**What it is and who it is for**

A household centrifugal capsule coffee machine with a milk jug. It brews one capsule at a time by spinning it, and froths milk into the same cup. It is for small households that want black coffee and milk drinks but have little worktop.

**The capsule (fixed)**
- Rim 58 mm across and 1 mm thick; the domed body fits a cup 51 mm across and 39 mm deep.
- Foil top: water enters at its middle, coffee leaves round its edge.
- Spins at up to 7,000 rpm with water running.
- A printed code under the rim, 26.2 mm from the centre, sets the recipe.

**Targets**
- 200,000 machines a year.
- At most 220 mm wide and 450 mm deep; usable under cupboards 550 mm above the worktop.
- At most 4 kg empty.
- 1.3 L of water; 0.45 L of milk, which can go back in the fridge.
- Cups from 50 mm tall and 60 mm across to glasses 100 mm tall, with small cups close under the coffee. A full cup weighs up to 10 N.
- Hot within 30 s of a cold start.
- 230 V earthed socket, 1,700 W at most.
- Milk from plain hot to foamed; its passages can be cleaned at home.
- Opened and shut with one hand, without tipping, even when empty.
- Nobody touches a hot used capsule.
- 20,000 drinks.

**Surroundings and standards**
- Near-boiling water, steam, milk, and spills from above that must not reach live parts.
- IEC 60335-2-15; EU food-contact rules.

**Making**

We are an ordinary appliance maker: plastics and rubber moulding, presswork, die casting, machining, wire forming, plating, painting, joining and electronics assembly, with suppliers for glass, drives, heating, fluid parts and fasteners.

**Design reasoning**

**What spinning does to the lid**

I start with the capsule, because its speed sets the largest load. At 7,000 rpm (733 rad/s) a full capsule of 25.5 mm radius pushes its lid up with πρω²R⁴/4 = 178 N. Unbalance matters too: one gram at 25 mm pulls with 13 N.

A spring could hold the lid down. With the hinge 152 mm behind the capsule and the hand 222 mm from the hinge, shutting it would take 178 × 152/222 = 122 N. That is over three times the machine's weight, pressed 43 mm ahead of the front feet, so with an empty tank the machine would tip. I let the speed do the holding instead. Two steel pins in the spinning lid plate fly out under a lip on the capsule holder. The preload spring then only has to seal and to carry the plate round: 35 N on a capsule, or 24 N at the hand.

The rotor stands upright. Its holder is PPSU, which takes hot water and lets the code reader's beam through its wall. It runs in a 6902 and a 6801 bearing, both in one EPDM sleeve that yields to unbalance. Both bearing seats are turned after moulding: 0.6° of draft over a 7 mm seat would take 0.15 mm off its diameter. The 24 V motor drives through a loose blade, so it puts little side load on the axle. Seal drag decides the bearings. I estimate that ordinary rubbing seals would take 37 mNm, and the motor gives about 16. Only the bearing that shuts the wet well gets touching, low-friction seals.

**Where everything stands**

Rotor and motor fill the column from 225 mm above the table down to 80 mm, so used capsules can't fall straight down. The head therefore hinges at the rear and takes the capsule with it. Six silicone grippers hold the rim by 0.6 mm. At 75° the capsule hangs over a chute behind the rotor, a lever pushes the needle's disc out by about 7 mm, and the capsule drops into a bin that slides out to the left.

The tank goes at the back. Beside the head, its 89 mm would make the machine 281 mm wide. Pump and main board fill a bay on the right, thermoblock and valve stand at the column's foot, and the jug docks in front of the bay. The cup support hooks into a rail with three windows, which puts the coffee outlet 63, 116 or 148 mm above the grid.

**Holding the head shut**

With the pins taking the liquid's load, the lock holds only the preload and the opening spring: 35 + 961/152 = 41 N, and about 5 N more once the spinning lid plate has risen 1 mm and its pins meet the lip. An over-centre handle at the front could clamp harder, but it would swing out above the cups for force that I don't need. A lever on top turns an acetal ring through 60°, and two claws 4 mm thick slide under the lower frame's deck. The frames are PA6-GF30, with plates of 2.5 and 3 mm.

The machine weighs only about 37 N, so lever friction can tip it. The ring's seat, detents and claw tracks get food-grade grease; I estimate 14 to 16 N at the lever dry and 5 to 7 N greased.

**Water, coffee and milk**

A boiler holding half a litre would need 157 kJ, or 109 s at 1,440 W. A 300 g aluminium thermoblock needs 0.3 × 0.9 × 75 = 20 kJ, or 14 s, and the same power can heat 4.6 g/s by 75 K. With pump, motor and valve the total is 1,501 W. Thermoblock and valve stand on a PPS-GF40 carrier, clear of the ABS base.

Water enters through a 3 mm stainless needle. Twelve stamped teeth open the foil's edge. Coffee lifts the silicone valve ring, strikes a PP collector about 0.8 mm from the holder and runs down a closed duct.

For milk, a whisk would need a second drive and its own heat. Steam brings both, so a venturi in the jug's lid draws up milk and, through a port set by a dial, air. At the dial's last click the air hole is fully open, suction breaks and hot water rinses the passages. The jug slides off forwards with its lid.

Spills get their own way out. Kerbs 3 mm high guard the openings in the collar's floor, which drains round the coffee outlet. The well under the rotor drains to the bin. Housings next to mains parts are flame-retardant ABS or PP.

**Making 200,000 a year**

At this volume nearly every shaped plastic piece is injection moulded, with mostly 2 to 2.5 mm walls, draft and cored screw bosses. The ribbed head shell needs slides, so its ribs are only 0.4 mm deep. Tank (clear SAN) and jug (frosted copolyester) are drafted over their full depth. Motor plate, piercer ring and ejector lever are stamped; the hinge pin is cold headed; needle and spout sleeve are cut from tube; the weight under the tank is sawn from 30 × 20 mm steel bar, drilled and zinc plated. Outlet cover, holder ring and spout cap are welded on ultrasonically. Motor, pump, thermoblock, valve, flow meter, bearings, switches, O-rings, hoses and screws are bought.

**Order of assembly**

Chassis, heater group, pump, meter, main board, tank socket and steel weight go on the base, followed by the body with its rail and the collar with its keys. The lower frame arrives complete with reader, rotor, motor and outlet. The upper frame follows on its hinge pin, then lock ring, ejector lever, shell, cap, lever and button. The last hoses and plugs are joined through the open right side, and after a leak test a panel shuts it. Bin, tank, jug and cup support go on last.

**Check against the brief**

- Width: met, 192.5 mm of 220. Depth: met, 390 mm of 450, or about 404 mm with the milk spout swung forwards. Height: met, about 470 mm of 550 with the head open.
- Mass: 3.8 kg by estimate, 0.36 kg of it the steel weight that tipping asks for, only 5% under the limit; to be weighed with the stronger motor in.
- Water: met, 1.5 L under the lid for 1.3 asked. Milk: met, 0.50 L at the mark for 0.45, and the jug comes off with its lid for the fridge.
- Cups: met in height, with 63 mm for a 50 mm cup and 116 mm for a 100 mm glass, but the milk spout can't swing over a 50 mm cup in the top window, so milk drinks need a lower one. In the lowest window a 100 mm glass also passes under the hanging milk spout, 118 mm above the grid. Coffee falls up to 23 mm behind the support's middle, so with a 6 mm mouth a centred 60 mm cup has 30 − 23 − 3 = 4 mm left for its wall and any spread. That has to be tried, and if coffee misses, the mouth must move forwards; smaller cups must be pushed back.
- Cup load: 10 N at the grid's front edge puts about 41 N on the hook; to be tested.
- Speed: not met by estimate. I estimate 14.3 mNm of drag at 7,000 rpm against 14.8 to 16 available. Flinging 3 mL/s adds ṁr²ω = 2.6 mNm, so I expect about 6,000 rpm with water running. That misses the target unless measured drag is lower. A 25 W motor must replace the 18 W one: equally efficient, it gives at least 14.8 × 25/18 = 20.6 mNm against the 16.9 needed, for 7 W more. Its fit has to be worked out: there is room above the thermoblock, but a can more than about 4 mm longer runs into the valve's coil.
- Code reading: to be tested with capsules.
- Heating: 14 s for the block alone; to be tested. Power: met, 1,501 W of 1,700, or 1,508 W with the 25 W motor.
- Milk: the foam range is to be tested. The passages can be rinsed, but to be brushed, venturi and foam socket must come out from under a snapped-in cover. Inside the lid's skirt no finger could reach its catches, so they hang 10 mm below it: with the jug off, thumb and finger pinch them together and push the cover up. A 3 mm brush then reaches the bend of the welded pair from both ends, 40 and 34 mm deep, and how clean it gets them has to be tested.
- One hand, no tipping: met forwards by estimate with no cup on the support, not shown with a full one, and not met sideways as long as the worst lever force there is unknown. Empty and without a weight, I estimate that 7.4 N sideways or 9.8 N forwards at the lever would lift the far feet. The greased lever takes 5 to 7 N, and 8 to 9 N forwards in its detent, but 10.2 N if every tolerance is bad. So a 0.36 kg steel weight is screwed on the base under the tank, 260 mm behind the front feet: with the lever 306 mm up it adds 3.56 × 260/306 = 3.0 N forwards, which makes 12.8 N. A full 10 N cup, 57 mm ahead of those feet, takes back 10 × 57/306 = 1.9 N. The 10.9 N left is too close to 10.2 N for estimates, so the detent must be made softer. Sideways it adds at most 3.56 × 51/306 = 0.6 N, so the worst lever force there must be worked out. The head has no catch, so the same hand must hold it down while turning.
- Used capsules: the geometry puts them over the chute; the fall is to be tested.
- Life: to be tested. The opening spring sees about 850 MPa shut, and the head meets its open stop without a buffer.
- Spills, electrical safety and food contact: to be tested.

Two smaller weaknesses stay open. The outer 6 mm of the head button doesn't work its switch: its stop ring must grow, and the lever's screws make way. About one spout sleeve in 700 will be too long to snap on, so it must be cut shorter or to a closer tolerance.

**Still too slow**

The model that follows still has the 18 W motor. That, the lever's unknown sideways force and its thin margin forwards hold up its release.

design.py (build123d, millimetres) builds the pieces and their assembly, and ends with product, the parts list, where each made piece names the folder of its shop programs. Its other words: bodies: what moves as one, the first standing still; joins: how the copies of a body hold; joints: a tree, each at 0 in the pose drawn; stops: copies that meet at the end of a range; followers: pushed along until they touch; springs: their two ends; cables: drawn only; order: each copy with the way it comes from, and how far; show: about six seconds of the product at work; bends: pressed aside as the other moves; limbs: a latch, tab or flap that bends as part of its piece; carries: the load of its use; yearly: how many are made in a year; spec: the ratings, loads, sizes and flows of such a product. Part 1 of 4:

FILE: design.py
"""Centrifugal capsule coffee machine with a milk jug. The capsule spins about the z axis."""
from math import asin, atan2, cos, degrees, hypot, radians, sin, tan

from build123d import *


def pair(pitch, centre=(0, 0), along_y=False):
    return [(centre[0] + s * pitch / 2 * (not along_y), centre[1] + s * pitch / 2 * along_y) for s in (-1, 1)]


# Mouldings
DRAFT = 0.6  # column, collar and jug lean by this
LEAN = tan(radians(DRAFT))
WALL, THIN, RELIEF = 2.5, 2, 0.3  # spring arms stand clear of what slides past by the relief
BOSS, PILOT, HARD_PILOT, CLEAR, PILOT_DEPTH = 7, 2.3, 2.5, 3.3, 12  # for 2.9 tapping screws; the wider pilot in glass-filled grades
GATE_FLAT = 0.6  # sets a gate's scar back from a round edge that fits another piece
DIRECTOR_H = 0.4  # the 90 degree ridge that starts an ultrasonic weld, and melts into the other piece
SNAP_ROOM = 0.3  # past the beads that keep the tray's band and the spout's sleeve

# Heights over the table
FOOT_H, BASE_Z, FLARE_Z, COLLAR_Z, DECK_Z = 3, 15.5, 179, 197.5, 229
HEAD_Z, HEAD_TOP, CAP_TOP, LEVER_TOP = 232, 297, 305.3, 313.5

# Body
COLUMN_R, COLUMN_Y, FLARE = 51, 12, 15
FLARE_ROWS = [(FLARE_Z, 0), (183, 0.07), (187, 0.23), (191, 0.48), (COLLAR_Z, 1)]
BAY_X, BAY_Y, SIDE_X, SIDE_BACK = 55, -18, 116, 143
RAIL_W, RAIL_RECESS, RAIL_T, RAIL_L, RAIL_LIP = 8.4, 2, 9.5, 161.5, 11
RAIL_WINDOWS, RAIL_WINDOW_H, RAIL_SCREWS = (4.5, 36, 89), 18, (30, 62, 114.5)  # heights over the base
FEET = [(-10, -27), (77, -27), (108, 97), (-43, 26), (-43, 215), (38, 235)]
BODY_SCREWS = [(-31, -19), (25, -32.2), (109.5, 2), (109.5, 127), (-15, 159.5)]
PANEL_Y, PANEL_TOP, PANEL_LAP, PANEL_SCREWS = (12, 118), 172, 2, pair(90, (109.5, 65), True)  # service panel
TOWER_X, TOWER_Y = 45, (52, 143)
TOWER_FEET = [(x, y) for x in (-35, 35) for y in (TOWER_Y[0] - 1, TOWER_Y[1] + 1)]
TOWER_SCREWS = [(x, y) for x in (-38, 38) for y in (59, 136)]
TOWER_SPRUE = (0, TOWER_Y[1] - 10)  # a pocket in the deck clears its scar
CHUTE, CHUTE_R = (-34, 34, 57.5, 128), 14
KERB, KERB_H = 1.2, 3  # rims round the openings of deck and collar
BIN_X, BIN_Y, BIN_TOP = (-COLUMN_R, 38), (57, 138), 148
GRIP_L, GRIP_W, GRIP_Z = 20, 40, (38, 56)  # the bin's finger pocket
LEDGE_HALF, LEDGE_Y, GUIDE_X, GUIDE_H = 16, (-27, 30), 14.5, 1.2  # under the jug
NOSE, TONGUE_L, TONGUE_W = 1, 18, 8  # catches of jug and bin
VENTS = [(x, -16) for x in range(-22, 14, 7)] + [(x, 80) for x in range(64, 106, 7)]  # air in and leaks out
COLLAR_R, DECK_R, DECK_T = 69.5, 66.9, 3
COLLAR_POSTS = [Pos(Y=y) * Rot(Z=a) * Pos(X=60.5) for y, a in ((0, 248), (0, 292), (100, 180), (100, 0))]
COLLAR_SCREWS = [tuple(p.position)[:2] for p in COLLAR_POSTS]
OUTLET_Y, OUTLET_D, OUTLET_Z, OUTLET_EAR, TROUGH_TOP, COVER_T = -58, 17, 188.5, 17, 204.5, 1.5
MOUTH_Y, MOUTH_D, TROUGH_BACK = -61.7, 6, -33.4
OUTLET_SCREWS = pair(27, (0, OUTLET_Y + 4))

# Head
HEAD_R, REAR_X, REAR_Y = 70, 40, 140  # centre of the rear corners
RIBS, RIB_DEPTH = 28, 0.4
BRIM_R, CAP_R, LEVER_R, LEVER_TOP_R, FIN_R, FIN_W, FIN_Z = HEAD_R - 1.9, 63, 46.5, 31, 67, 7, 297.6
FIN_ANGLE, LOCK_TURN = 210, 60
ROOF_Z, ROOF_TOP, ROOF_R = 243.5, 246, 67.3  # plate of the upper frame
HINGE_Y, HINGE_Z, CHEEK_X, HINGE_BORE, HINGE_END = 152, 237, 32, 5.2, 34.2
HINGE_PIN = [(0, -HINGE_END - 2.5), (2.1, -HINGE_END - 2.5), (2.5, -HINGE_END - 2), (2.5, HINGE_END), (4, HINGE_END), (4, HINGE_END + 1.5), (0, HINGE_END + 1.5)]
HINGE_NECK, HINGE_GROOVE = 4, (-HINGE_END - 0.75, -HINGE_END)  # DIN 6799 4
STOP_Y, STOP_GAP = -60, 0.7  # a post takes the hand's push just below the locked height
CLAW_ANGLE, CLAW_W, CLAW_T, CLAW_R, CLAW_TIP = -15, 21, 4, (52, 55.5), 60.5
PRONG_R, WELL_D, WELL_Z = 24, 90, 301.5  # lever posts and the cap's well
DETENT_R, DETENT_T, DETENT_L, DETENT_H, DETENT_BITE = 34, 2.5, 27, 8, 1.4  # spring arms of the lock ring
DETENT_TEETH = (CLAW_ANGLE - 87.5, CLAW_ANGLE + LOCK_TURN + 87.5)  # locked, unlocked
CAP_SCREWS = [(41.8 * cos(radians(a)), 41.8 * sin(radians(a))) for a in (115, 248)]
CAP_SPRUE, CAP_SPRUE_D = (0, 36), 4.5  # its stub stays in the well under the lever
SHELL_SCREWS = [(x, y) for x in (-61, 61) for y in (62, 125)]
INLET_Z, INLET_SCREWS, PORT_Z = 269, pair(25), 283
HOSE_HOLE, HOSE_HOLE_D = (50, 146), 11
HEAD_BOARD_Z, HEAD_BOARD_D, HEAD_BOARD_SCREWS, LIGHT_D = 293, 34, pair(24), 14
HEAD_BUTTON_D, RECESS_D, BUTTON_LUG, BUTTON_PLAY, LUG_ANGLE, BUTTON_TURN = 51.5, 55.5, 1.4, 0.6, 45, 30
BUTTON_RING_D = 2 * PRONG_R - 8  # the button's stop, just inside the lever's screw heads
TAIL = (10, ROOF_Z - HINGE_Z)  # the upper frame's rear edge stops on the deck
OPEN = round(degrees(atan2(TAIL[1], TAIL[0]) + asin((HINGE_Z - DECK_Z) / hypot(*TAIL))), 1)
SHUT = -round(degrees(STOP_GAP / (HINGE_Y - STOP_Y)), 2)
LEVER_SCREWS = [Vector(x, 0).rotate(Axis.Z, CLAW_ANGLE - FIN_ANGLE) for x, _ in pair(2 * PRONG_R)]
HINGE_WIRE, HINGE_COIL_R, HINGE_TURNS, HINGE_PITCH, HINGE_LEG = 2.4, 5.3, 18.5, 2.5, 18  # opening spring
HINGE_COIL_L = HINGE_TURNS * HINGE_PITCH

# Ejector lever, in the last 12 degrees of opening its heel meets the deck and its tip pushes the needle out
ROCKER_Y, ROCKER_Z, ROCKER_T, ROCKER_BORE, ROCKER_TURN, HEEL_STOP = 128, 259, 2, 3.2, 3.4, 156.1
ELBOW_TOP = PORT_Z + 4.5
ROCKER = [(-0.5, ELBOW_TOP, 1), (14, ELBOW_TOP, 10), (ROCKER_Y - 4, ROCKER_Z - 7, 20), (148, ROOF_TOP, 3), (157, ROOF_TOP, 1),
          (161.5, HINGE_Z + 3, 2), (161.5, HINGE_Z - 1, 1.9), (165.5, HINGE_Z - 1, 1.9), (165.5, HINGE_Z + 6, 3), (160, ROOF_TOP + 8, 5),
          (ROCKER_Y + 2, ROCKER_Z + 8, 20), (22, ELBOW_TOP + 3.2, 20), (-0.5, ELBOW_TOP + 3.2, 1)]

# Brewing unit, heights from the capsule seat
SEAT_Z, RIM_D, RIM_T, CUP_D, CUP_DEPTH = 225, 58, 1, 51, 39
SEAT_R, GRIPPERS, GRIPPER_W, GRIPPER_L, GRIPPER_BITE = 27.8, 6, 6, 2.2, 0.7
HOLDER_R, COLLECTOR_GAP, COLLECTOR_TOP, LIP_R, LIP_Z, NOTCH_Z = 34.5, 0.8, 12, 31.2, 12.8, 2.2
SEAL_FOOT, SEAL_BITE, SEAL_LIP = 2.2, 0.6, ((1.4, 1.7), (0.4, 1.1))  # the lip's outer and inner face, at root and tip, out from the collector's bore
AXLE_D, BEARING_Z, BEARING_W, BEARING_D = 15, -53.5, 7, 28  # 6902 ball bearing
JOURNAL_D, JOURNAL_Z, JOURNAL_W, JOURNAL_BEARING_D = 12, -78, 5, 21  # 6801 ball bearing
SLEEVE_T, SLEEVE_GRIP = 1.5, 0.2  # of the rubber sleeve round both
WAIST_D, WAIST_Z, AXLE_END = 14, -56.5, -86
MOTOR_Z, MOTOR_PITCH, MOTOR_PLATE_T, MOTOR_POST_R = AXLE_END - 9.5, 25, 1.5, 23.5
EJECTOR_D, EJECTOR_Z, EJECTOR_STROKE, EJECTOR_SEAT = 8, 2, 7.5, 258.5
DRAIN_Y, DRAIN_D, TRACK_Z, TRACK_TILT, WEIR_Z, STEP_Z = -40, (7.5, 10), -13, 4, -5.2, 207
SUMP_Z, OVERFLOW = SEAT_Z - CUP_DEPTH - 4, (12, 21)  # the floor of the frame's well and its drain
DRAIN_PORTS = [(20, 157), (32, 165)]  # x, z where the overflow and the purge enter the tower
COLLECTOR_SCREWS = [(43.5 * cos(radians(a)), 43.5 * sin(radians(a))) for a in (90, 235, 305)]
READER_X, READER_Z, READER_PITCH, CODE_R = -25, -53, 22, 26.2
LENS, LENS_PITCH, LENS_R, CHIP_PITCH = (8.4, 5), 3, 2.6, 3.6
PLATE_R, PLATE_Z, HUB_D, THRUST_D, DROP, FLOAT = 30.5, 2.5, 8, 15.9, 1, 2.5  # the plate hangs lower with the head open, and rises on a capsule
PIERCERS, PIERCER_R, PIERCER_L, PIERCER_T, PIERCER_DISC, PIERCER_BORE, STAKE_R = 12, 21.5, 4.5, 0.4, 51, 9.5, 10.5
LATCH_Z, LATCH_R, LATCH_L, LATCH_BOSS, LATCH_BORE, LATCH_THROW = 9, 10.3, 20, 23, 4.25, 2.2
NEEDLE_D, NEEDLE_WALL, NEEDLE_Z, NEEDLE_L, NEEDLE_BEVEL, NEEDLE_KEY, NEEDLE_KEY_Z = 3, 0.5, -2, 57, 55, (2.7, 1), 4.6
LIP_SEAL_D, LIP_SEAL_W, LIP_SEAL_Z = 7, 3, 5.5
EJECTOR_COIL, LATCH_COIL, PRELOAD_COIL, POPPET_COIL, DIAL_COIL = (0.5, 8.4), (0.3, 5), (1.6, 15.5), (0.5, 9.5), (0.7, 9.4)  # wire, outside
AXLE_GROOVE, HUB_GROOVE, LATCH_NECK = (14.3, 1.1), (7.6, 0.9), 3.2  # grooves of DIN 471 15 and of a plain snap ring 8: diameter, width; DIN 6799 3.2
LATCH = [(0, 0), (1.7, 0), (2, 0.3), (2, LATCH_L - 1.9), (1.7, LATCH_L - 0.9), (1, LATCH_L - 0.25), (0, LATCH_L)]
LATCH_GROOVE = (1.2, 1.85)
MOTOR_LOBE, MOTOR_BOSS, MOTOR_CLEAR = 5.5, 13.2, 3.4
MOTOR_PLATE = [(*tuple(Vector(MOTOR_POST_R + 2 * MOTOR_LOBE, 0).rotate(Axis.Z, a))[:2], MOTOR_LOBE) for a in (0, 120, 240)]
MOTOR_HOLES = [(MOTOR_POST_R * cos(radians(a)), MOTOR_POST_R * sin(radians(a))) for a in (0, 120, 240)] + pair(MOTOR_PITCH, along_y=True)
STAKES, STAKE_HOLE = (45, 135, 225, 315), 2.1
TOOTH_W, TOOTH_TIP, TOOTH_BEND, WINDOW = 2.4, (0.2, 2), 0.5, (PIERCER_R - PIERCER_L - 1.5, PIERCER_R + 1.5, 5.2)

# Cup support
CUP_Y, CUP_R, BAND_Z, BOWL_Z, GRID_Z = -84, 44.5, (57, 73), 44.5, 69.5
TRAY_R, TRAY_Z, GRID_R, GRID_SLOTS, GRID_PITCH = CUP_R - 1.9, BAND_Z[0] + 1.5, CUP_R - 2.8, 8, 8.5

# Jug, about the dial's axis
JUG_X, JUG_Y, JUG_HALF, JUG_FRONT, JUG_BACK, JUG_CORNER = 87.5, -60, 35, -42, 36, 15
JUG_Z, MARK_Z, SKIRT_Z, LID_Z, LID_TOP, DIAL_TOP = 21.5, 150.5, 163, 173, 229.5, 242
PIVOT_Z, ELBOW_Y, SPOUT_OUT, BOSS_OUT, FORK_OUT = 213, -7, 57.5, 44.5, 36
SPOUT_D, SLEEVE_WALL, SLEEVE_Z, SPOUT_TOP, SWING, DIAL_TURN = 18, 0.5, (160, 200.5), 230, 47, (-90, 45)  # the dial turns from rinsing to plain milk
SLEEVE_L = SLEEVE_Z[1] - SLEEVE_Z[0] - SNAP_ROOM
COCK_Z, CATCH_X, PEG_X, FORK_T, LUG_W = 219, 27, 12, 4, 5
STUB_D, STUB_BORE, STUB_END, PIPE_D, PIPE_WALL, PIPE_L = 12, 5.6, 22, 10, 1.5, 145.5
NOZZLE_D, NOZZLE_L, NOZZLE_BACK, NOZZLE_NECK, NOZZLE_HOLE = 8, 43, -14, 11.8, 17
COCK_T, COCK_LUG_R, AIR_R, MILK_ORIFICE, MILK_BARB = 2.6, 7, 3.8, 1.5, (SKIRT_Z + 1, SKIRT_Z + 5)
PLUG_H, KNOB_X, KNOB_D, KNOB_TOP = 4, 2.5, 10.5, 11.5  # the spout's cap
DIAL_SHAFT = (6.4, 2.4)
CLICK_R, CLICK_D, CLICK_H, CLICK_BITE, CLICK_STEP = 9.3, 2.4, 10, 0.35, 45  # the dial's detent

# Tank, water and electrics
TANK_X, TANK_Y, TANK_FLOOR, TANK_TOP = (-50, 66), (171, 260), 38, 222
SOCKET, SOCKET_PITCH, SOCKET_PORT, BARB_L = (8, 205), 34, 5.5, 4
WEIGHT, WEIGHT_SIZE = (SOCKET[0], 233.5), (80, 30, 20)  # steel bar behind the socket, inside the tank's skirt
WEIGHT_SCREWS = pair(SOCKET_PITCH, WEIGHT)
POPPET_Z, POPPET_LIFT, POPPET_NECK, POPPET_L, POPPET_SEAL = 27, 2.5, 15.7, 21.5, (3, 11, 3)
PUMP, PUMP_Z, PUMP_NECKS, MOUNT_PITCH, MOUNT_REACH = (82, 104), 43, 74, 30, 11
MOUNT_POST, BSPT = 2.6, (9.73, 0.907)  # posts through the 3 mm rubber feet; R 1/8 thread
HEATER, HEATER_Z, HEATER_H, HEATER_PITCH = (-9, 14), 30, 32, 32
VALVE, VALVE_Z, VALVE_PITCH, METER = (34, -17), 24, 24, (42, 31)
COIL_X, VALVE_PORTS, VALVE_PORT_Z = 10, {"purge": -2, "steam": 16}, 15  # water enters by the right coil and leaves for the needle by the left
CARRIER_SCREWS = [*pair(HEATER_PITCH, HEATER, True), (41, 0)]
CORD_X = 90
BOARD_T = 1.6
MAIN_X, MAIN_Y, MAIN_Z, MAIN_SIZE = 51, 18, 80, (114, 110)
MAIN_HOLES = [(u, v) for u in (42, 109) for v in (5, 105)]
MAINS_PLUGS, MAINS_PITCH = {"mains": (94, 12), "heater": (22, 12), "pump": (48, 12)}, 7.92  # neutral pins
SIGNAL_PLUGS = {"motor": (8, 104), "reader": (8, 94), "valve": (7.5, 84), "sensor": (8, 74), "meter": (8, 64),
                "lock": (19.5, 104.5), "jug": (31, 104), "keys": (56, 104), "head": (74, 104)}  # first pins
POWER_PLUGS, XH_PITCH, PH_PITCH = ("motor", "lock", "valve"), 2.5, 2  # these carry 24 V and are JST XH; the 5 V ones are JST PH
KEY_PLUG, HEAD_PLUG, READER_PLUG = (0, 38), (0, 12), (-7.5, 0)
HEATER_PORTS, HEATER_TABS, EARTH_TAB, SENSOR = [(36, 8, 24), (36, -8, 24)], [(-23, -7), (-23, 7)], (8, 23), (-8, 23)
PUMP_TABS, VALVE_TABS, MOTOR_TABS, SWITCH_TABS = pair(13, (0, 30)), [(x, -7) for x in (-14, -6, 6, 14)], pair(28), pair(16, (0, -14))
METER_PORTS, HOT_HOSE, COLD_HOSE, WASTE_HOSE = [(8, 0), (-8, 0)], (4, 2, 7.5), (8, 5, 10), (11, 8, 12)  # outside, bore, bend radius
KEY_X, KEY_Y, KEY_PITCH, KEY_D, KEY_BOARD_Z, KEY_BOARD, KEY_STROKE = 93, 56, 25, 14, 216, (30, 84), 0.4
KEY_TRAVEL = KEY_STROKE + 0.3  # head button and keys meet their stops only past the switch's stroke
READER_BOARD = (-11, 6, -16, 16)
CONSOLE_TOP, BUTTON_SKIRT, CHIMNEY_H, STEM_D, STEM_TOP = 228.5, 5, 2.5, 3.5, 7.3  # stem of a PTS645 tact switch
SWITCH_PEGS = pair(9.5, (0, -7.5))

# Directions and places
SUB = Mode.SUBTRACT
UP, DOWN, LEFT, RIGHT, FRONT, BACK, OUTWARD = [0, 0, 1], [0, 0, -1], [-1, 0, 0], [1, 0, 0], [0, -1, 0], [0, 1, 0], [-1, -1, 0]
ALONG_X, ALONG_Y, FORWARD, FLIP = Rot(Y=90), Rot(X=-90), Rot(X=90), Rot(X=180)
PIVOT = Plane((0, ELBOW_Y, PIVOT_Z), x_dir=(1, -1, 0), z_dir=(-1, -1, 0)).location  # the spout's axis; its y is up
LOCK_SWITCH = Rot(Z=CLAW_ANGLE + 180) * Pos(53, -12.5, DECK_Z - DECK_T)
RAIL = Pos(0, COLUMN_Y - COLUMN_R + RAIL_RECESS + (FLARE_Z - BASE_Z) * LEAN, BASE_Z) * Rot(X=90 + DRAFT)  # its face is z = 0, its y is up
PLUNGER = Pos(Z=-3.25) * ALONG_Y
WELL_LENS = Pos(-CODE_R, 0, SUMP_Z)
CATCHES = {"jug": Pos(JUG_X, JUG_Y + 15, JUG_Z), "bin": Pos(-22, sum(BIN_Y) / 2, BASE_Z) * Rot(Z=90)}  # noses; their tongues run along -y
JUG_SWITCH = Pos(JUG_X + PEG_X, BAY_Y + 5, CONSOLE_TOP - WALL) * Rot(Z=180)
PUMP_MOUNTS = [Pos(*PUMP, BASE_Z), Pos(PUMP[0], PUMP[1] - PUMP_NECKS, BASE_Z) * Rot(Z=180)]
MOUNT_SCREWS = [tuple((m * Pos(x, MOUNT_REACH)).position)[:2] for m in PUMP_MOUNTS for x in (-MOUNT_PITCH / 2, MOUNT_PITCH / 2)]
PEG_Z = (JUG_SWITCH * PLUNGER).position.Z
KEYS = [(KEY_X, KEY_Y + k * KEY_PITCH) for k in (-1, 0, 1)]
KEY_SCREWS = pair(KEY_PITCH, along_y=True)
STEAM_AXIS = Pos(Z=PIVOT_Z) * ALONG_Y
STEAM_END = JUG_BACK - 3.3
STEAM_BORE = [(0, -12), (1.4, -12), (1.5, -3.5), (3, -2), (3.2, 6), (4.15, 20), (4.2, STEAM_END - 2.2),
              (5.15, STEAM_END - 2.2), (5.18, STEAM_END), (0, STEAM_END)]
FOAM_END = FORK_OUT - FORK_T / 2 - 0.25
MITRE = Pos(0, ELBOW_Y - 0.5, PIVOT_Z) * Rot(Z=-22.5) * FORWARD  # the venturi and the foam socket are welded here
SPOUT_AXIS = Pos(Z=SPOUT_OUT) * ALONG_Y  # upright, with z = 0 on the pivot
SPOUT_BORE = [(0, SLEEVE_Z[0] - 1 - PIVOT_Z), (7, SLEEVE_Z[0] - 1 - PIVOT_Z), (6.4, 3.5, 1), (0, 3.5)]  # it ends just over the foam's inlet
SPOUT_CORE = [(0, 5.5), (6.85, 5.5), (7, SPOUT_TOP - PIVOT_Z), (0, SPOUT_TOP - PIVOT_Z)]  # dry


def outline(*corners):
    """A plan from corners (x, y) or (x, y, radius), anticlockwise."""
    with BuildSketch() as plan:
        Polygon(*[c[:2] for c in corners], align=None)
        for x, y, r in (c for c in corners if len(c) == 3):
            fillet(plan.vertices().sort_by_distance((x, y, 0))[0], r)
    return plan.face()


def prism(plan, z0, z1, mode=Mode.ADD, draft=DRAFT):
    """The plan at z0, drawn up or down to z1 and narrowing on the way."""
    way = (0, 0, abs(z1 - z0))
    solid = Solid.extrude_taper(plan, way, draft) if draft else Solid.extrude(plan, way)
    return BasePartObject((solid if z1 > z0 else solid.mirror(Plane.XY)).translate((0, 0, z0)), mode=mode)


def block(x0, x1, y0, y1, z0, z1, r=0, mode=Mode.ADD, draft=DRAFT):
    corners = [(x0, y0), (x1, y0), (x1, y1), (x0, y1)]
    return prism(outline(*[(*c, r) if r else c for c in corners]), z0, z1, mode, draft)


def turned(*points, mode=Mode.ADD):
    """An (r, z) profile revolved about z."""
    return BasePartObject(Solid.revolve(Plane.XZ * outline(*points), 360, Axis.Z), mode=mode)


def post(d, z0, z1, mode=Mode.ADD, draft=DRAFT):
    return turned((0, z0), (d / 2, z0), (d / 2 - abs(z1 - z0) * tan(radians(draft)), z1), (0, z1), mode=mode)


def rod(d, z0, z1, mode=Mode.ADD):
    return post(d, z0, z1, mode, draft=0)


def hole(d, z0, z1):
    return rod(d, z0, z1, SUB)


def ring(inner, outer, z0, z1, mode=Mode.ADD):
    return turned((inner / 2, z0), (outer / 2, z0), (outer / 2, z1), (inner / 2, z1), mode=mode)


def pilot(d, mouth, floor):
    """A drafted hole for a tapping screw; d is its mean size."""
    return post(d + abs(mouth - floor) * LEAN, mouth, floor, SUB)

def boss(back, tip, d=PILOT):
    """A screw boss from the back of its wall to its tip; a tall one is cored from the back."""
    way, height = (1 if tip > back else -1), abs(tip - back)
    post(BOSS + 2 * height * LEAN, back, tip)
    if height > 16:
        pilot(d, tip, tip - way * PILOT_DEPTH)
        post(4.4 + height * LEAN, back, tip - way * (PILOT_DEPTH + 1.5), SUB)
    else:
        pilot(d, tip, back + way * 1.5)


def blind_boss(mouth, way, d=PILOT, outer=BOSS):
    """A boss behind a wall, up (1) or down (-1), which the screw enters through that wall."""
    post(outer, mouth, mouth + way * (PILOT_DEPTH + 1))
    pilot(d, mouth, mouth + way * (PILOT_DEPTH - 0.3))


def switch_pegs(blank):
    """Two pegs through a microswitch; those of the blank are not yet staked."""
    with Locations(SWITCH_PEGS):
        post(2.3, 0, -9 if blank else -6.5)
        if not blank:
            rod(3.6, -6.5, -7.4)


def nose(play=0, mode=Mode.ADD):
    """The ridge on a catch's tongue or, with play, the groove for it."""
    foot, crest, half = 1.9 + play, 0.4 + play, TONGUE_W / 2 + 3 * play
    side_profile([(-foot, 0), (-foot, -1), (foot, -1), (foot, 0), (crest, NOSE), (-crest, NOSE)], -half, half, mode)

def director(r, z):
    """An energy director, a round ridge under the face at z."""
    turned((r - DIRECTOR_H, z), (r, z - DIRECTOR_H), (r + DIRECTOR_H, z))


def wedge(half_angle, width, reach):
    """The room that a lug of this width sweeps, half_angle to each side of +y."""
    tip = Vector(0, reach).rotate(Axis.Z, -half_angle)
    return outline((0, 0), (tip.X, tip.Y), (-tip.X, tip.Y)).translate((0, -width / 2 / sin(radians(half_angle))))


def spigot(root, tip):
    """A barbed spigot for a hose of 5 mm bore."""
    barb = tip + (BARB_L if tip < root else -BARB_L)
    turned((0, root), (2.8, root), (2.8, barb), (3.25, barb), (2.5, tip), (0, tip))


def head_plan(r):
    back = REAR_Y - REAR_X + r
    with BuildSketch() as plan:
        with BuildLine():
            CenterArc((0, 0), r, 180, 180)
            FilletPolyline((r, 0), (r, back), (-r, back), (-r, 0), radius=r - REAR_X)
        make_face()
    return plan.face()


def body_plan(z, flare=0, inset=0):
    """The body's section at height z; flare runs from 0 in the column to 1 under the collar."""
    e, top = (z - FLARE_Z) * LEAN - inset, COLUMN_R + FLARE
    r, y, back = COLUMN_R + FLARE * flare + e, COLUMN_Y * (1 - flare), REAR_Y - REAR_X + top + e
    bay = (BAY_X + 0.6 * e, COLUMN_Y - COLUMN_R + 0.4 - e)
    with BuildSketch() as plan:
        with BuildLine():
            CenterArc((0, y), r, 180, 90)
            TangentArc((0, y - r), bay, tangent=(1, 0))
            FilletPolyline(bay, (top - 2 + 0.6 * e, BAY_Y - e), (SIDE_X + e, BAY_Y - e), (SIDE_X + e, SIDE_BACK + e),
                           (top + e, SIDE_BACK + e), (top + e, back), (-r, back), (-r, y),
                           radius=[0, 8 + e, 8 + e, 0, 22 + e, top - REAR_X + e])
        make_face()
    return plan.face().translate((0, 0, z))


def body_form(inset=0):
    """Column and flare as one solid, inset from the outer face."""
    with BuildPart() as form:
        sections = [body_plan(z, flare * (1 - 0.04 * inset), inset) for z, flare in FLARE_ROWS]
        loft([body_plan(BASE_Z, 0, inset), sections[0]], ruled=True)
        loft(sections)
    return form.part


def side_profile(corners, x0, x1, mode=Mode.ADD):
    """A (y, z) outline drawn along x."""
    return BasePartObject(Solid.extrude(Plane.YZ.offset(x0) * outline(*corners), (x1 - x0, 0, 0)), mode=mode)


def oval(length, width):
    """A plan with round ends, its length along y."""
    with BuildSketch() as plan:
        SlotOverall(length, width, rotation=90)
    return plan.face()


def tank_plan(z, inset=0):
    e = (TANK_TOP - z) * LEAN + inset
    (x0, x1), (y0, y1) = TANK_X, TANK_Y
    return outline((x0 + e, y0 + e, 10 - e), (x1 - e, y0 + e, 10 - e), (x1 - e, y1 - e, 35 - e), (x0 + e, y1 - e, 35 - e))


def jug_plan(z, inset=0):
    e = (LID_TOP - z) * LEAN + inset
    x, r = JUG_HALF - e, JUG_CORNER - e
    return outline((-x, JUG_FRONT + e, r), (x, JUG_FRONT + e, r), (x, JUG_BACK - e, r), (-x, JUG_BACK - e, x))


def arc_slots(r0, r1, width, start=0):
    """The room swept by both ends of the lock ring, from start to the unlocked angle."""
    with BuildSketch() as slots:
        for angle in (start, LOCK_TURN):
            Rectangle(4 * r1, width, rotation=CLAW_ANGLE + angle)
        if start < LOCK_TURN:
            with PolarLocations(0, 2, CLAW_ANGLE):
                Polygon((0, 0), (2 * r1, 0), Vector(2 * r1, 0).rotate(Axis.Z, LOCK_TURN), align=None)
        Circle(r1, mode=Mode.INTERSECT)
        Circle(r0, mode=SUB)
    return slots.sketch


def claw_slots(width, entry, z0, z1, grow=0, mode=SUB):
    for r, w, start in ((CLAW_R[1] + 0.5, width, 0), (CLAW_TIP + 1.5, entry, LOCK_TURN)):
        extrude(arc_slots(CLAW_R[0] - 1.5 - grow, r + grow, w + 2 * grow, start).translate((0, 0, z0)), z1 - z0, mode=mode)


def hinge_lug(root, bore=HINGE_BORE):
    """An upright eye round the hinge axis, which is its x axis."""
    with BuildPart() as lug:
        block(-2, 2, -5.2, 5.2, -root, 5)
        fillet(lug.edges().group_by(Axis.Z)[-1].filter_by(Axis.X), 4.8)
        with Locations(ALONG_X):
            hole(bore, -3, 3)
    return lug.part


# Body

def ledge_bevel():
    """The ledge thins toward its tip."""
    tip = JUG_Y + LEDGE_Y[0] - 0.5
    return side_profile([(tip, BASE_Z), (JUG_Y, BASE_Z), (tip, JUG_Z - 1.5)], JUG_X - LEDGE_HALF - 1, JUG_X + LEDGE_HALF + 1, Mode.PRIVATE)


def make_base():
    def plan(e):
        x0, x1, y0, y1 = -49.5 + e, SIDE_X + 1 - e, COLUMN_Y - 49.5 + e, TANK_Y[1] + 1 - e
        return outline((x0, y0, 49.5 - e), (x1, y0, 28 - e), (x1, SIDE_BACK + 1 - e, 9 - e),
                       (TANK_X[1] + 1 - e, SIDE_BACK + 1 - e), (TANK_X[1] + 1 - e, y1, 36 - e), (x0, y1, 36 - e))
    under = BASE_Z - WALL
    with BuildPart() as base:
        prism(plan(0), BASE_Z, FOOT_H)
        fillet(base.edges().group_by(Axis.Z)[0], 1.2)
        prism(plan(WALL - 0.2), FOOT_H, under, SUB)
        for y, x1 in ((70, SIDE_X), (180, TANK_X[1])):  # ribs
            block(-48.5, x1, y - 0.9, y + 0.9, under, FOOT_H + 1)
        block(16, 17.8, COLUMN_Y - 48, TANK_Y[1], under, FOOT_H + 1)
        with Locations(FEET):
            post(10, under, FOOT_H)
            post(5, FOOT_H, under, SUB)
        # ledge under the jug, catches, the bin's stop and the seat inside the tank's skirt
        with Locations((JUG_X, JUG_Y)):
            block(-LEDGE_HALF, LEDGE_HALF, *LEDGE_Y, BASE_Z, JUG_Z, 4)
            for y0, y1 in ((LEDGE_Y[0] + 3, -6), (-3, LEDGE_Y[1] - 3)):
                block(3 - LEDGE_HALF, LEDGE_HALF - 3, y0, y1, JUG_Z, BASE_Z, 2, SUB)
            block(3 - LEDGE_HALF, LEDGE_HALF - 3, LEDGE_Y[0], 0, JUG_Z - RELIEF, JUG_Z, mode=SUB, draft=0)  # the jug slides on the sides alone
            for x in (-GUIDE_X, GUIDE_X):
                side_profile([(0, BASE_Z), (26, BASE_Z - 4.5), (26, BASE_Z)], x - 1.3, x + 1.3)
                block(x - 1, x + 1, LEDGE_Y[0] + 5, LEDGE_Y[1] - 6, JUG_Z, JUG_Z + GUIDE_H, 0.9)
        add(ledge_bevel(), mode=SUB)
        with Locations(CATCHES["bin"]):
            block(-TONGUE_W / 2 - THIN, TONGUE_W / 2 + THIN, -TONGUE_L, 4.5, -WALL, 0, mode=SUB, draft=0)
        with Locations(*CATCHES.values()):
            block(-TONGUE_W / 2, TONGUE_W / 2, -TONGUE_L - 2.5, 2.5, -WALL - RELIEF, -RELIEF, draft=0)
            nose()
        stop = BIN_X[1] - (BIN_TOP - BASE_Z - 3) * LEAN
        block(stop, stop + 1.8, BIN_Y[0] + 15, BIN_Y[1] - 15, BASE_Z, BASE_Z + 3, draft=0)
        for x in (TANK_X[0] + 5, TANK_X[1] - 7):
            block(x, x + 2, TANK_Y[0] + 10, TANK_Y[0] + 50, BASE_Z, BASE_Z + 3)
        with Locations(VENTS):
            block(-1.5, 1.5, -5, 5, under, BASE_Z, 1.4, SUB, draft=0)
        with Locations(MOUNT_SCREWS):
            post(6, BASE_Z, BASE_Z + MOUNT_POST)
        for places, mouth in ((MOUNT_SCREWS, BASE_Z + MOUNT_POST), (pair(SOCKET_PITCH, SOCKET) + WEIGHT_SCREWS, BASE_Z)):
            with Locations(places):
                post(BOSS, under, FOOT_H + 0.5)
                pilot(PILOT, mouth, FOOT_H + 1.4)
        with Locations(*BODY_SCREWS, *PANEL_SCREWS, *TOWER_FEET, *CARRIER_SCREWS):
            hole(CLEAR, under, BASE_Z)
        with Locations(METER):
            post(9, under, BASE_Z - 6)
            hole(5.2, BASE_Z - 6, BASE_Z)
    return base.part


def make_foot():
    with BuildPart() as foot:
        barbs = [point for z in (4.5, 7.5) for point in ((2.5, z), (2.85, z))]
        turned((0, 0), (5.5, 0, 2.5), (5.5, FOOT_H), (2.5, FOOT_H), *barbs, (2.2, 10), (0, 10))
    return foot.part


def rail_groove():
    """Seat of the cup rail, with its screw holes."""
    with BuildPart() as groove:
        with Locations(RAIL):
            block(-RAIL_W / 2 - 0.5, RAIL_W / 2 + 0.5, -1, RAIL_L + 0.5, 25, -RAIL_T, draft=DRAFT + 0.1)
            block(-RAIL_W / 2 - 0.5, RAIL_W / 2 + 0.5, 0, RAIL_L + RAIL_LIP + 0.5, 25, -1.7, draft=DRAFT + 0.1)
            with Locations([(0, y) for y in RAIL_SCREWS]):
                rod(2.5, -RAIL_T, -RAIL_T - 3)
    return groove.part


def bin_opening():
    return block(-COLUMN_R - 40, -COLUMN_R + 7, BIN_Y[0] - 0.5, BIN_Y[1] + 0.5, BASE_Z, BIN_TOP + 0.5, mode=Mode.PRIVATE, draft=0)


def body_notches():
    with BuildPart() as notches:
        with Locations((0, OUTLET_Y)):
            post(OUTLET_D + 4.5, FLARE_Z, COLLAR_Z)
        block(-RAIL_W / 2, RAIL_W / 2, OUTLET_Y, COLUMN_Y - COLUMN_R + 1, FLARE_Z, COLLAR_Z)
        with Locations((SOCKET[0], 163), (CORD_X, SIDE_BACK - 3)):  # for the tank's hose and the cord
            block(-5, 5, -6, 6, BASE_Z, BASE_Z + 10)
    return notches.part


def side_slab(outer, inner, y0, y1, z0, z1, mode=Mode.ADD):
    """A layer of the body's right wall, between two depths under its face."""
    corners = [(SIDE_X + (z - FLARE_Z) * LEAN - depth, z) for depth, z in ((inner, z0), (outer, z0), (outer, z1), (inner, z1))]
    return BasePartObject(Solid.extrude(Plane.XZ.offset(-y0) * outline(*corners), (0, y1 - y0, 0)), mode=mode)


def panel_opening():
    """Its sides are rebated"""
    y0, y1 = PANEL_Y
    with BuildPart() as opening:
        side_slab(0, WALL + 1, y0, y1, BASE_Z, PANEL_TOP)
        side_slab(-40, WALL / 2, y0 - PANEL_LAP, y1 + PANEL_LAP, BASE_Z, PANEL_TOP)
    return opening.part


def make_side_panel():
    """Shuts the body once hoses and plugs are on. It hooks behind the lintel and is screwed to the base"""
    y0, y1, top = PANEL_Y[0] + 0.2, PANEL_Y[1] - 0.2, PANEL_TOP - 0.5
    with BuildPart() as panel:
        side_slab(0, WALL / 2 - 0.05, y0 - PANEL_LAP, y1 + PANEL_LAP, BASE_Z, top)
        side_slab(1, WALL, y0, y1, BASE_Z, top)
        side_slab(1, WALL + 1.9, y0 + 10, y1 - 10, top - THIN, top)
        side_slab(WALL + 0.1, WALL + 1.9, y0 + 10, y1 - 10, top - 1, top + 4)
        with Locations([(x, y, BASE_Z) for x, y in PANEL_SCREWS]):
            with Locations(Rot(Y=-90)):
                block(0, PILOT_DEPTH + 1.5, -BOSS / 2, BOSS / 2, -3, BOSS / 2)
            pilot(PILOT, 0, PILOT_DEPTH)
    return panel.part


def rail_backing(wall):
    floor = RAIL.position.Y + RAIL_T + wall
    return block(-RAIL_W / 2 - wall - 1.4, RAIL_W / 2 + wall + 1.4, -48, floor, BASE_Z, BASE_Z + RAIL_L + wall, mode=Mode.PRIVATE)


def make_body():
    with BuildPart() as body:
        add(body_form())
        add(body_form(WALL) - rail_backing(THIN), mode=SUB)
        with Locations(BODY_SCREWS):
            boss(BASE_Z + PILOT_DEPTH + 1.5, BASE_Z)
        for cut in (rail_groove(), bin_opening(), panel_opening(), body_notches()):
            add(cut, mode=SUB)
    return body.part


def make_cup_rail():
    """A channel with three windows for the hooks of the cup support."""
    x = RAIL_W / 2
    with BuildPart() as rail:
        block(-x, x, 0.1, RAIL_L, -RAIL_T, 0)
        block(-x + 0.1, x - 0.1, RAIL_L - 1, RAIL_L + RAIL_LIP, -1.5, 0, draft=0)
        block(-x + 1.2, x - 1.2, 1.5, RAIL_L - 1.5, -RAIL_T, -WALL, mode=SUB)
        for y in RAIL_WINDOWS:
            block(-x + 1.2, x - 1.2, y, y + RAIL_WINDOW_H, -WALL, 0, mode=SUB, draft=0)
        with Locations([(0, y) for y in RAIL_SCREWS]):
            block(-x + 1, x - 1, -2.4, 2.4, -WALL, -RAIL_T)
            pilot(1.75, -RAIL_T, -1.3)
    return rail.part


def console_holes(reach=1):
    """For the steam nozzle's grommet and the jug's peg."""
    with BuildPart() as holes:
        with Locations(Pos(JUG_X, BAY_Y, PIVOT_Z) * ALONG_Y):
            rod(NOZZLE_HOLE, -reach, 3)
            with Locations((PEG_X, PIVOT_Z - PEG_Z)):
                rod(5.2, -reach, 3)
    return holes.part


def floor_openings(grow=0):
    """In the collar's floor: for the frame's well with the reader and its leads, and for the tower with the head's tube."""
    (y0, y1), x = TOWER_Y, TOWER_X - 1.4
    with BuildSketch() as openings:
        Circle(32 + grow)
        with Locations((-33, 0)):
            RectangleRounded(26 + 2 * grow, 35 + 2 * grow, 3 + grow)
        with Locations((0, (y0 + y1) / 2)):
            RectangleRounded(2 * (x + grow), y1 - y0 - 2.8 + 2 * grow, 2 + grow)
        with Locations(HOSE_HOLE):
            Circle(10 + grow)
    return openings.faces()


def make_collar(blank=False):
    """Collar and key console in one. Its floor is a tray that roofs the mains parts and drains round the coffee outlet,
    and the keys sit over chimneys."""
    def console(left, e):
        return outline((left, BAY_Y - 0.2 + e), (SIDE_X + 0.2 - e, BAY_Y - 0.2 + e, 8.2 - e),
                       (SIDE_X + 0.2 - e, SIDE_BACK + 0.2 - e, 8.2 - e), (left, SIDE_BACK + 0.2 - e))
    ceiling, flange = CONSOLE_TOP - WALL, COLLAR_Z + THIN
    with BuildPart() as collar:
        prism(console(60, 0), COLLAR_Z, CONSOLE_TOP)
        prism(console(COLLAR_R, WALL), COLLAR_Z, ceiling, SUB)
        prism(head_plan(COLLAR_R), COLLAR_Z, DECK_Z)
        prism(head_plan(DECK_R + 0.3), DECK_Z, flange, SUB)
        for kerb in floor_openings(KERB):
            prism(kerb, flange, flange + KERB_H, draft=0)
        for opening in floor_openings():
            prism(opening, flange + KERB_H, COLLAR_Z, SUB)
        with Locations((0, OUTLET_Y + 0.7)):
            prism(oval(OUTLET_D + 2, OUTLET_D + 1.5), COLLAR_Z, flange, SUB, draft=0)
        with Locations(COLLAR_POSTS):
            block(2.5, 7.5, -0.9, 0.9, COLLAR_Z, DECK_Z - DECK_T - 1)
            boss(COLLAR_Z, DECK_Z - DECK_T)
        with Locations(KEYS):
            post(9.6, CONSOLE_TOP, CONSOLE_TOP + CHIMNEY_H)
            post(7, ceiling, CONSOLE_TOP + CHIMNEY_H, SUB)
        with Locations((KEY_X, KEY_Y)), Locations(KEY_SCREWS):
            boss(CONSOLE_TOP, KEY_BOARD_Z)
        with Locations(JUG_SWITCH):
            switch_pegs(blank)
        add(console_holes(), mode=SUB)
    return collar.part


def bin_door():
    return block(-TOWER_X - 5, -TOWER_X + 10, TOWER_Y[0] + 3, TOWER_Y[1] - 3, BASE_Z, BIN_TOP + 2, mode=Mode.PRIVATE)


def drain_ports(reach=1):
    with BuildPart() as ports:
        for (x, z), (d, *_) in zip(DRAIN_PORTS, (WASTE_HOSE, HOT_HOSE)):
            with Locations(Pos(x, TOWER_Y[0], z) * ALONG_Y):
                rod(d, -reach, 5)
    return ports.part


def make_chassis():
    """A tower over the bin that carries the brewing unit and the main board"""
    (y0, y1), top = TOWER_Y, DECK_Z - DECK_T
    with BuildPart() as chassis:
        block(-TOWER_X, TOWER_X, y0, y1, BASE_Z, top, 4)
        with Locations(TOWER_FEET):
            boss(BASE_Z + PILOT_DEPTH + 1.5, BASE_Z)
        with Locations([Pos(0, MAIN_Y + u, MAIN_Z + v) * ALONG_X for u, v in MAIN_HOLES]):
            post(BOSS, 40, MAIN_X)
            hole(PILOT, 40, MAIN_X)
        block(-TOWER_X + THIN, TOWER_X - THIN, y0 + THIN, y1 - THIN, BASE_Z, top - THIN, 2, SUB)
        add(bin_door(), mode=SUB)
        add(drain_ports(), mode=SUB)
        block(*CHUTE, top - THIN, top, CHUTE_R, SUB, draft=0)
        with Locations(TOWER_SCREWS):
            blind_boss(top, -1, outer=BOSS + 1)
    return chassis.part


def bin_grip(wall):
    """The finger pocket, open below, grown by wall."""
    x, y, half = BIN_X[0], sum(BIN_Y) / 2, GRIP_W / 2 + wall
    return block(x + 2.8 - 3 * wall, x + GRIP_L + wall, y - half, y + half, BASE_Z, GRIP_Z[1] + wall, mode=Mode.PRIVATE)


def make_bin():
    """Takes the spent capsules, the purge and any overflow, and slides out to the left by a low grip"""
    (x0, x1), (y0, y1), middle = BIN_X, BIN_Y, sum(BIN_Y) / 2
    with BuildPart() as bin_:
        block(x0, x1, y0, y1, BIN_TOP, BASE_Z, 5)
        add(block(x0 + 1.8, x1 - 1.8, y0 + 1.8, y1 - 1.8, BIN_TOP, BASE_Z + THIN, 3.2, Mode.PRIVATE) - bin_grip(1.8), mode=SUB)
        add(bin_grip(0), mode=SUB)
        block(x0 - 1, x0 + 5, middle - GRIP_W / 2 + 3, middle + GRIP_W / 2 - 3, BASE_Z, GRIP_Z[0], mode=SUB)
        with Locations(CATCHES["bin"]):
            nose(0.3, SUB)
    return bin_.part


# Cup support

def hook_profile():
    """(y, z) corners, from the slope that lets a tilted hook leave its window: a finger behind the lintel, a foot on the sill, a heel on the rail."""
    sill, lintel = BASE_Z + RAIL_WINDOWS[1], BASE_Z + RAIL_WINDOWS[1] + RAIL_WINDOW_H
    face, back = ((RAIL * Pos(0, z - BASE_Z, depth)).position.Y - CUP_Y for z, depth in ((sill - 4, 0), (lintel, -WALL - 0.03)))
    return [(face + 1.8, TRAY_Z), (back + 4.5, TRAY_Z + 6), (back + 4.5, lintel - 0.5), (back + 2, lintel + 4), (back, lintel + 4), (back, lintel - 0.4),
            (TRAY_R - 1.5, lintel - 0.4), (TRAY_R - 1.5, TRAY_Z), (TRAY_R - 8, TRAY_Z), (TRAY_R - 8, TRAY_Z - 3),
            (face - 3, sill - 4), (face, sill - 4), (face, sill), (face + 1.8, sill)]

def make_drip_tray():
    r, z = TRAY_R, TRAY_Z
    with BuildPart() as hooks:
        with Locations(pair(3.7)):
            for reach in (16, -12):
                block(-0.95, 0.95, r - 10, r + 15, z, z + reach)
        block(-1.2, 1.2, r - 10, r + 15, z, z + WALL, draft=0)  # two webs tie the blades into a box
        block(-1.2, 1.2, r + 4.5, r + 6.5, z, z + 16)
        side_profile(hook_profile(), -4, 4, Mode.INTERSECT)
    with BuildPart() as bowl:
        with BuildSketch(Plane.XZ):
            with BuildLine():
                outer = TangentArc((0, BOWL_Z), (r - 1.8, z), tangent=(1, 0))
                Polyline(outer @ 1, (r, z), (r - (GRID_Z - z) * LEAN, GRID_Z), (0, GRID_Z), outer @ 0)
            make_face()
        revolve()
    with BuildPart() as well:
        with BuildSketch(Plane.XZ):
            with BuildLine():
                inner = TangentArc((0, BOWL_Z + THIN), (r - 2.2, z + 2.3), tangent=(1, 0))
                Polyline(inner @ 1, (r - 2, GRID_Z), (0, GRID_Z), inner @ 0)
            make_face()
        revolve()
        block(-1.1, 1.1, -5, r, BOWL_Z, GRID_Z, mode=SUB)  # a rib carries the hooks and the grid
    with BuildPart() as tray:
        add([bowl.part, hooks.part])
        add(well.part, mode=SUB)
        block(r - GATE_FLAT - (GRID_Z - z) * LEAN, r + 5, -15, 15, GRID_Z, z, mode=SUB)  # behind the band
    return tray.part


def band_notch():
    return block(-3.3, 3.3, CUP_R - 5, CUP_R + 1, BAND_Z[0], GRID_Z, mode=Mode.PRIVATE)  # for the hooks

def make_band():
    (z0, z1), r, catch = BAND_Z, CUP_R - 1.8, TRAY_Z - SNAP_ROOM
    with BuildPart() as tab:
        turned((r - 7, GRID_Z), (r, GRID_Z), (r, z1 - 0.2), (r - 1.5, z1 - 0.2), (r - 7, GRID_Z + 0.8))
        prism(outline((-6, r - 9), (6, r - 9), (12, r + 1), (-12, r + 1)), GRID_Z, z1, Mode.INTERSECT)
    with BuildPart() as band:
        bead = [(r, catch), (r - 0.65, catch), (r - 0.65, catch - 0.2)]  # snaps under the tray's rim
        turned((r, z0), (CUP_R, z0), (CUP_R - (z1 - z0) * LEAN, z1, 0.6), (r - 0.2, z1, 0.6), (r - 0.7, GRID_Z), (r - (GRID_Z - catch) * LEAN, GRID_Z), *bead)
        add(tab.part)
        add(band_notch(), mode=SUB)
    return band.part


def make_grid():
    r = GRID_R
    with BuildPart() as grid:
        with BuildSketch():
            Circle(r)
            Polygon((-8, r - 13), (8, r - 13), (14.5, r + 1), (-14.5, r + 1), align=None, mode=SUB)
            for k in range(GRID_SLOTS):
                y = (k - GRID_SLOTS / 2) * GRID_PITCH + 0.5
                with Locations((0, y)):
                    SlotOverall(2 * ((r - 4) ** 2 - y**2) ** 0.5, 2.5, mode=SUB)
        extrude(amount=WALL)
    return grid.part


# Brewing unit, lower half

def drain_notch():
    return block(-9.2, 9.2, DRAIN_Y - 7.5, -31.8, DECK_Z, STEP_Z - WALL, mode=Mode.PRIVATE)


def make_lower_frame(blank=False):
    """One core forms both bearing pockets. The well under the rotor is tight and drains to the bin."""
    under, step, floor = DECK_Z - DECK_T, STEP_Z, SUMP_Z
    upper, lower = SEAT_Z + BEARING_Z - SLEEVE_T, SEAT_Z + JOURNAL_Z - SLEEVE_T
    wide, narrow = (d + 2 * SLEEVE_T - SLEEVE_GRIP - 0.3 for d in (BEARING_D, JOURNAL_BEARING_D))
    with BuildPart() as frame:
        prism(head_plan(DECK_R), under, DECK_Z, draft=0)
        block(-80, 80, -80, GATE_FLAT - DECK_R, under, DECK_Z, mode=SUB, draft=0)
        with Locations(TOWER_SPRUE):
            post(7, under, under + 0.8, SUB)
        post(81.5, under, step - WALL)
        post(63, step - WALL, floor - WALL)
        post(wide + 4.8, floor - WALL, upper - WALL)
        post(narrow + 4.8, upper - WALL, lower - THIN)
        post(76.5, DECK_Z, step, SUB)
        post(58, step, floor, SUB)
        post(wide + 3, floor, floor + KERB)
        post(wide, floor + KERB, upper, SUB)
        post(narrow + 0.3, upper, lower, SUB)
        hole(18.5, lower - THIN, lower)
        with Locations(OVERFLOW):
            post(WASTE_HOSE[1] + 0.6, floor - WALL, floor - 12)
            post(6.1, floor, floor - 12, SUB)
        add(drain_notch(), mode=SUB)
        with PolarLocations(MOTOR_POST_R, 3):
            boss(floor, SEAT_Z + MOTOR_Z + MOTOR_PLATE_T, HARD_PILOT)
        with Locations(WELL_LENS):
            prism(oval(LENS[0] + 0.1, LENS[1] + 0.1), -WALL, 0, SUB, draft=0)
        with Locations(pair(READER_PITCH, (READER_X, 0), True)):
            boss(floor, SEAT_Z + READER_Z, HARD_PILOT)
        with Locations(COLLECTOR_SCREWS):
            blind_boss(DECK_Z, -1, HARD_PILOT)
        with Locations(OUTLET_SCREWS):
            boss(DECK_Z, TROUGH_TOP, HARD_PILOT)
        claw_slots(CLAW_W + 4, CLAW_W + 10, DECK_Z, DECK_Z + KERB, KERB, Mode.ADD)
        claw_slots(CLAW_W + 4, CLAW_W + 10, under, DECK_Z + KERB)
        block(*CHUTE, under, DECK_Z, CHUTE_R, SUB, draft=0)
        block(-ROCKER_T, ROCKER_T, HEEL_STOP, HEEL_STOP + 20, under, DECK_Z, mode=SUB, draft=0)  # for the ejector lever's heel
        with Locations(*TOWER_SCREWS, *COLLAR_SCREWS):
            hole(CLEAR, under, DECK_Z)
        with Locations(HOSE_HOLE):
            post(HOSE_HOLE_D + 2 * KERB, DECK_Z, DECK_Z + KERB)
            hole(HOSE_HOLE_D, under, DECK_Z + KERB)
        with Locations((0, STOP_Y)):
            hole(5, under, DECK_Z)
        with Locations(LOCK_SWITCH):
            switch_pegs(blank)
        with Locations([(x, y, HINGE_Z) for x, y in pair(2 * CHEEK_X, (0, HINGE_Y))]):
            add(hinge_lug(HINGE_Z - DECK_Z))
        with Locations((-HINGE_COIL_L / 2, HINGE_Y - HINGE_LEG + 1, DECK_Z)):  # seat of the opening spring's leg
            block(-3.2, 3.2, -5, 5, 0, 4)
            block(-HINGE_WIRE / 2 - 0.2, HINGE_WIRE / 2 + 0.2, -6, 6, 4, 1.5, mode=SUB)
    return frame.part


def collector_prism(wall, z0, z1, mode=Mode.ADD, draft=DRAFT):
    """The ring with its drain pocket, grown by wall."""
    post(2 * (HOLDER_R + COLLECTOR_GAP + wall + 0.1), z0, z1, mode, draft)
    block(-5.5 - wall, 5.5 + wall, DRAIN_Y - 4.7 - wall, -20, z0, z1, 4.5 + wall, mode, draft)


def collector_form(wall, z0=COLLECTOR_TOP, z1=-20):
    """Its floor falls to the front."""
    with BuildPart() as form:
        collector_prism(wall, z0, z1)
        split(bisect_by=Plane(Pos(Z=TRACK_Z - wall) * Rot(X=TRACK_TILT)))
    return form.part


def make_collector():
    """Catches the spun coffee and drains it to the front."""
    deck = DECK_Z - SEAT_Z
    with BuildPart() as channel:
        add(collector_form(0))
        post(60, -20, WEIR_Z, SUB)
    with BuildPart() as collector:
        add(collector_form(THIN, deck))
        add(collector_form(THIN, deck, COLLECTOR_TOP))
        rod(84, deck, deck + THIN)
        with Locations(COLLECTOR_SCREWS):
            rod(8, deck, deck + THIN)
            hole(CLEAR, deck, deck + THIN)
        with PolarLocations(HOLDER_R + COLLECTOR_GAP + THIN, 4, 45):  # pads centre it in the frame
            block(-1, 0.8, -1.5, 1.5, deck, deck - 3, draft=0)
        with Locations((0, DRAIN_Y)):
            post(DRAIN_D[1] + 0.14, TRACK_Z - 3.5, TROUGH_TOP - SEAT_Z)
            post(DRAIN_D[0] + 0.1, TRACK_Z, TROUGH_TOP - SEAT_Z, SUB)
        add(channel.part, mode=SUB)
        post(56.8, -20, 0, SUB)
    return collector.part


def make_collector_seal():
    """Hangs in a groove of the upper frame; its thin lip lies on the collector's edge, round the ring and the drain pocket."""
    foot, tip = ROOF_Z - SEAL_FOOT, SEAT_Z + COLLECTOR_TOP - SEAL_BITE
    with BuildPart() as seal:
        for wall, (root, edge), mode in zip((THIN, 0), SEAL_LIP, (Mode.ADD, SUB)):
            collector_prism(wall, foot, ROOF_Z, mode, draft=0)
            collector_prism(edge, tip, foot, mode, draft=degrees(atan2(edge - root, foot - tip)))
    return seal.part


def trough_plan(inset=0):
    x, front, back = OUTLET_D / 2 - inset, OUTLET_Y - OUTLET_D / 2 + inset, TROUGH_BACK - inset
    return outline((-x, front, x - 0.01), (x, front, x - 0.01), (x, back, 5 - inset), (-x, back, 5 - inset))


def make_outlet():
    """A short duct whose floor falls to a funnel."""
    floor, r = COLLAR_Z + 3.7, OUTLET_D / 2
    with BuildPart() as duct:
        prism(trough_plan(1.5), TROUGH_TOP, floor - 1)
        split(bisect_by=Plane(Pos(0, OUTLET_Y + 6, floor) * Rot(X=3)))
    with BuildPart() as outlet:
        prism(trough_plan(), TROUGH_TOP, floor - 1.3)
        with Locations((0, OUTLET_Y)):
            turned((0, OUTLET_Z), (r - 0.2, OUTLET_Z, 2), (r - 0.06, floor), (0, floor))
        block(-OUTLET_EAR, OUTLET_EAR, OUTLET_Y + 0.5, OUTLET_Y + 7.5, TROUGH_TOP - THIN, TROUGH_TOP, 3, draft=0)
        add(duct.part, mode=SUB)
        for z, y, d in ((OUTLET_Z, MOUTH_Y, MOUTH_D), (OUTLET_Z + 1.5, MOUTH_Y, MOUTH_D + 0.05), (OUTLET_Z + 4, OUTLET_Y, 13.65), (floor + 1, OUTLET_Y, 13.85)):
            with BuildSketch(Plane((0, y, z))):
                Circle(d / 2)
        loft(ruled=True, mode=SUB)
        block(-0.5, 0.5, MOUTH_Y - 3.3, MOUTH_Y + 3.3, OUTLET_Z, OUTLET_Z + 1.5, draft=0)  # flow breaker
        with Locations(OUTLET_SCREWS):
            hole(CLEAR, TROUGH_TOP - THIN, TROUGH_TOP)
    return outlet.part


def make_outlet_cover():
    """Welded on the duct, in which its lip centres it; the collector's drain is pushed into its hole."""
    with BuildPart() as cover:
        prism(trough_plan(), TROUGH_TOP, TROUGH_TOP + COVER_T, draft=0)
        prism(trough_plan(1.55), TROUGH_TOP, TROUGH_TOP - 0.5, draft=0)
        with Locations((0, DRAIN_Y)):
            hole(DRAIN_D[1] + 6, TROUGH_TOP - 0.5, TROUGH_TOP)
            hole(DRAIN_D[1], TROUGH_TOP, TROUGH_TOP + COVER_T)
        seam = trough_plan(0.75).outer_wire().translate((0, 0, TROUGH_TOP))  # the energy director runs round the middle of the duct's wall
        with BuildSketch(Plane(seam @ 0, x_dir=DOWN, z_dir=seam % 0)):
            Polygon((0, -DIRECTOR_H), (DIRECTOR_H, 0), (0, DIRECTOR_H), align=None)
        sweep(path=seam)
    return cover.part
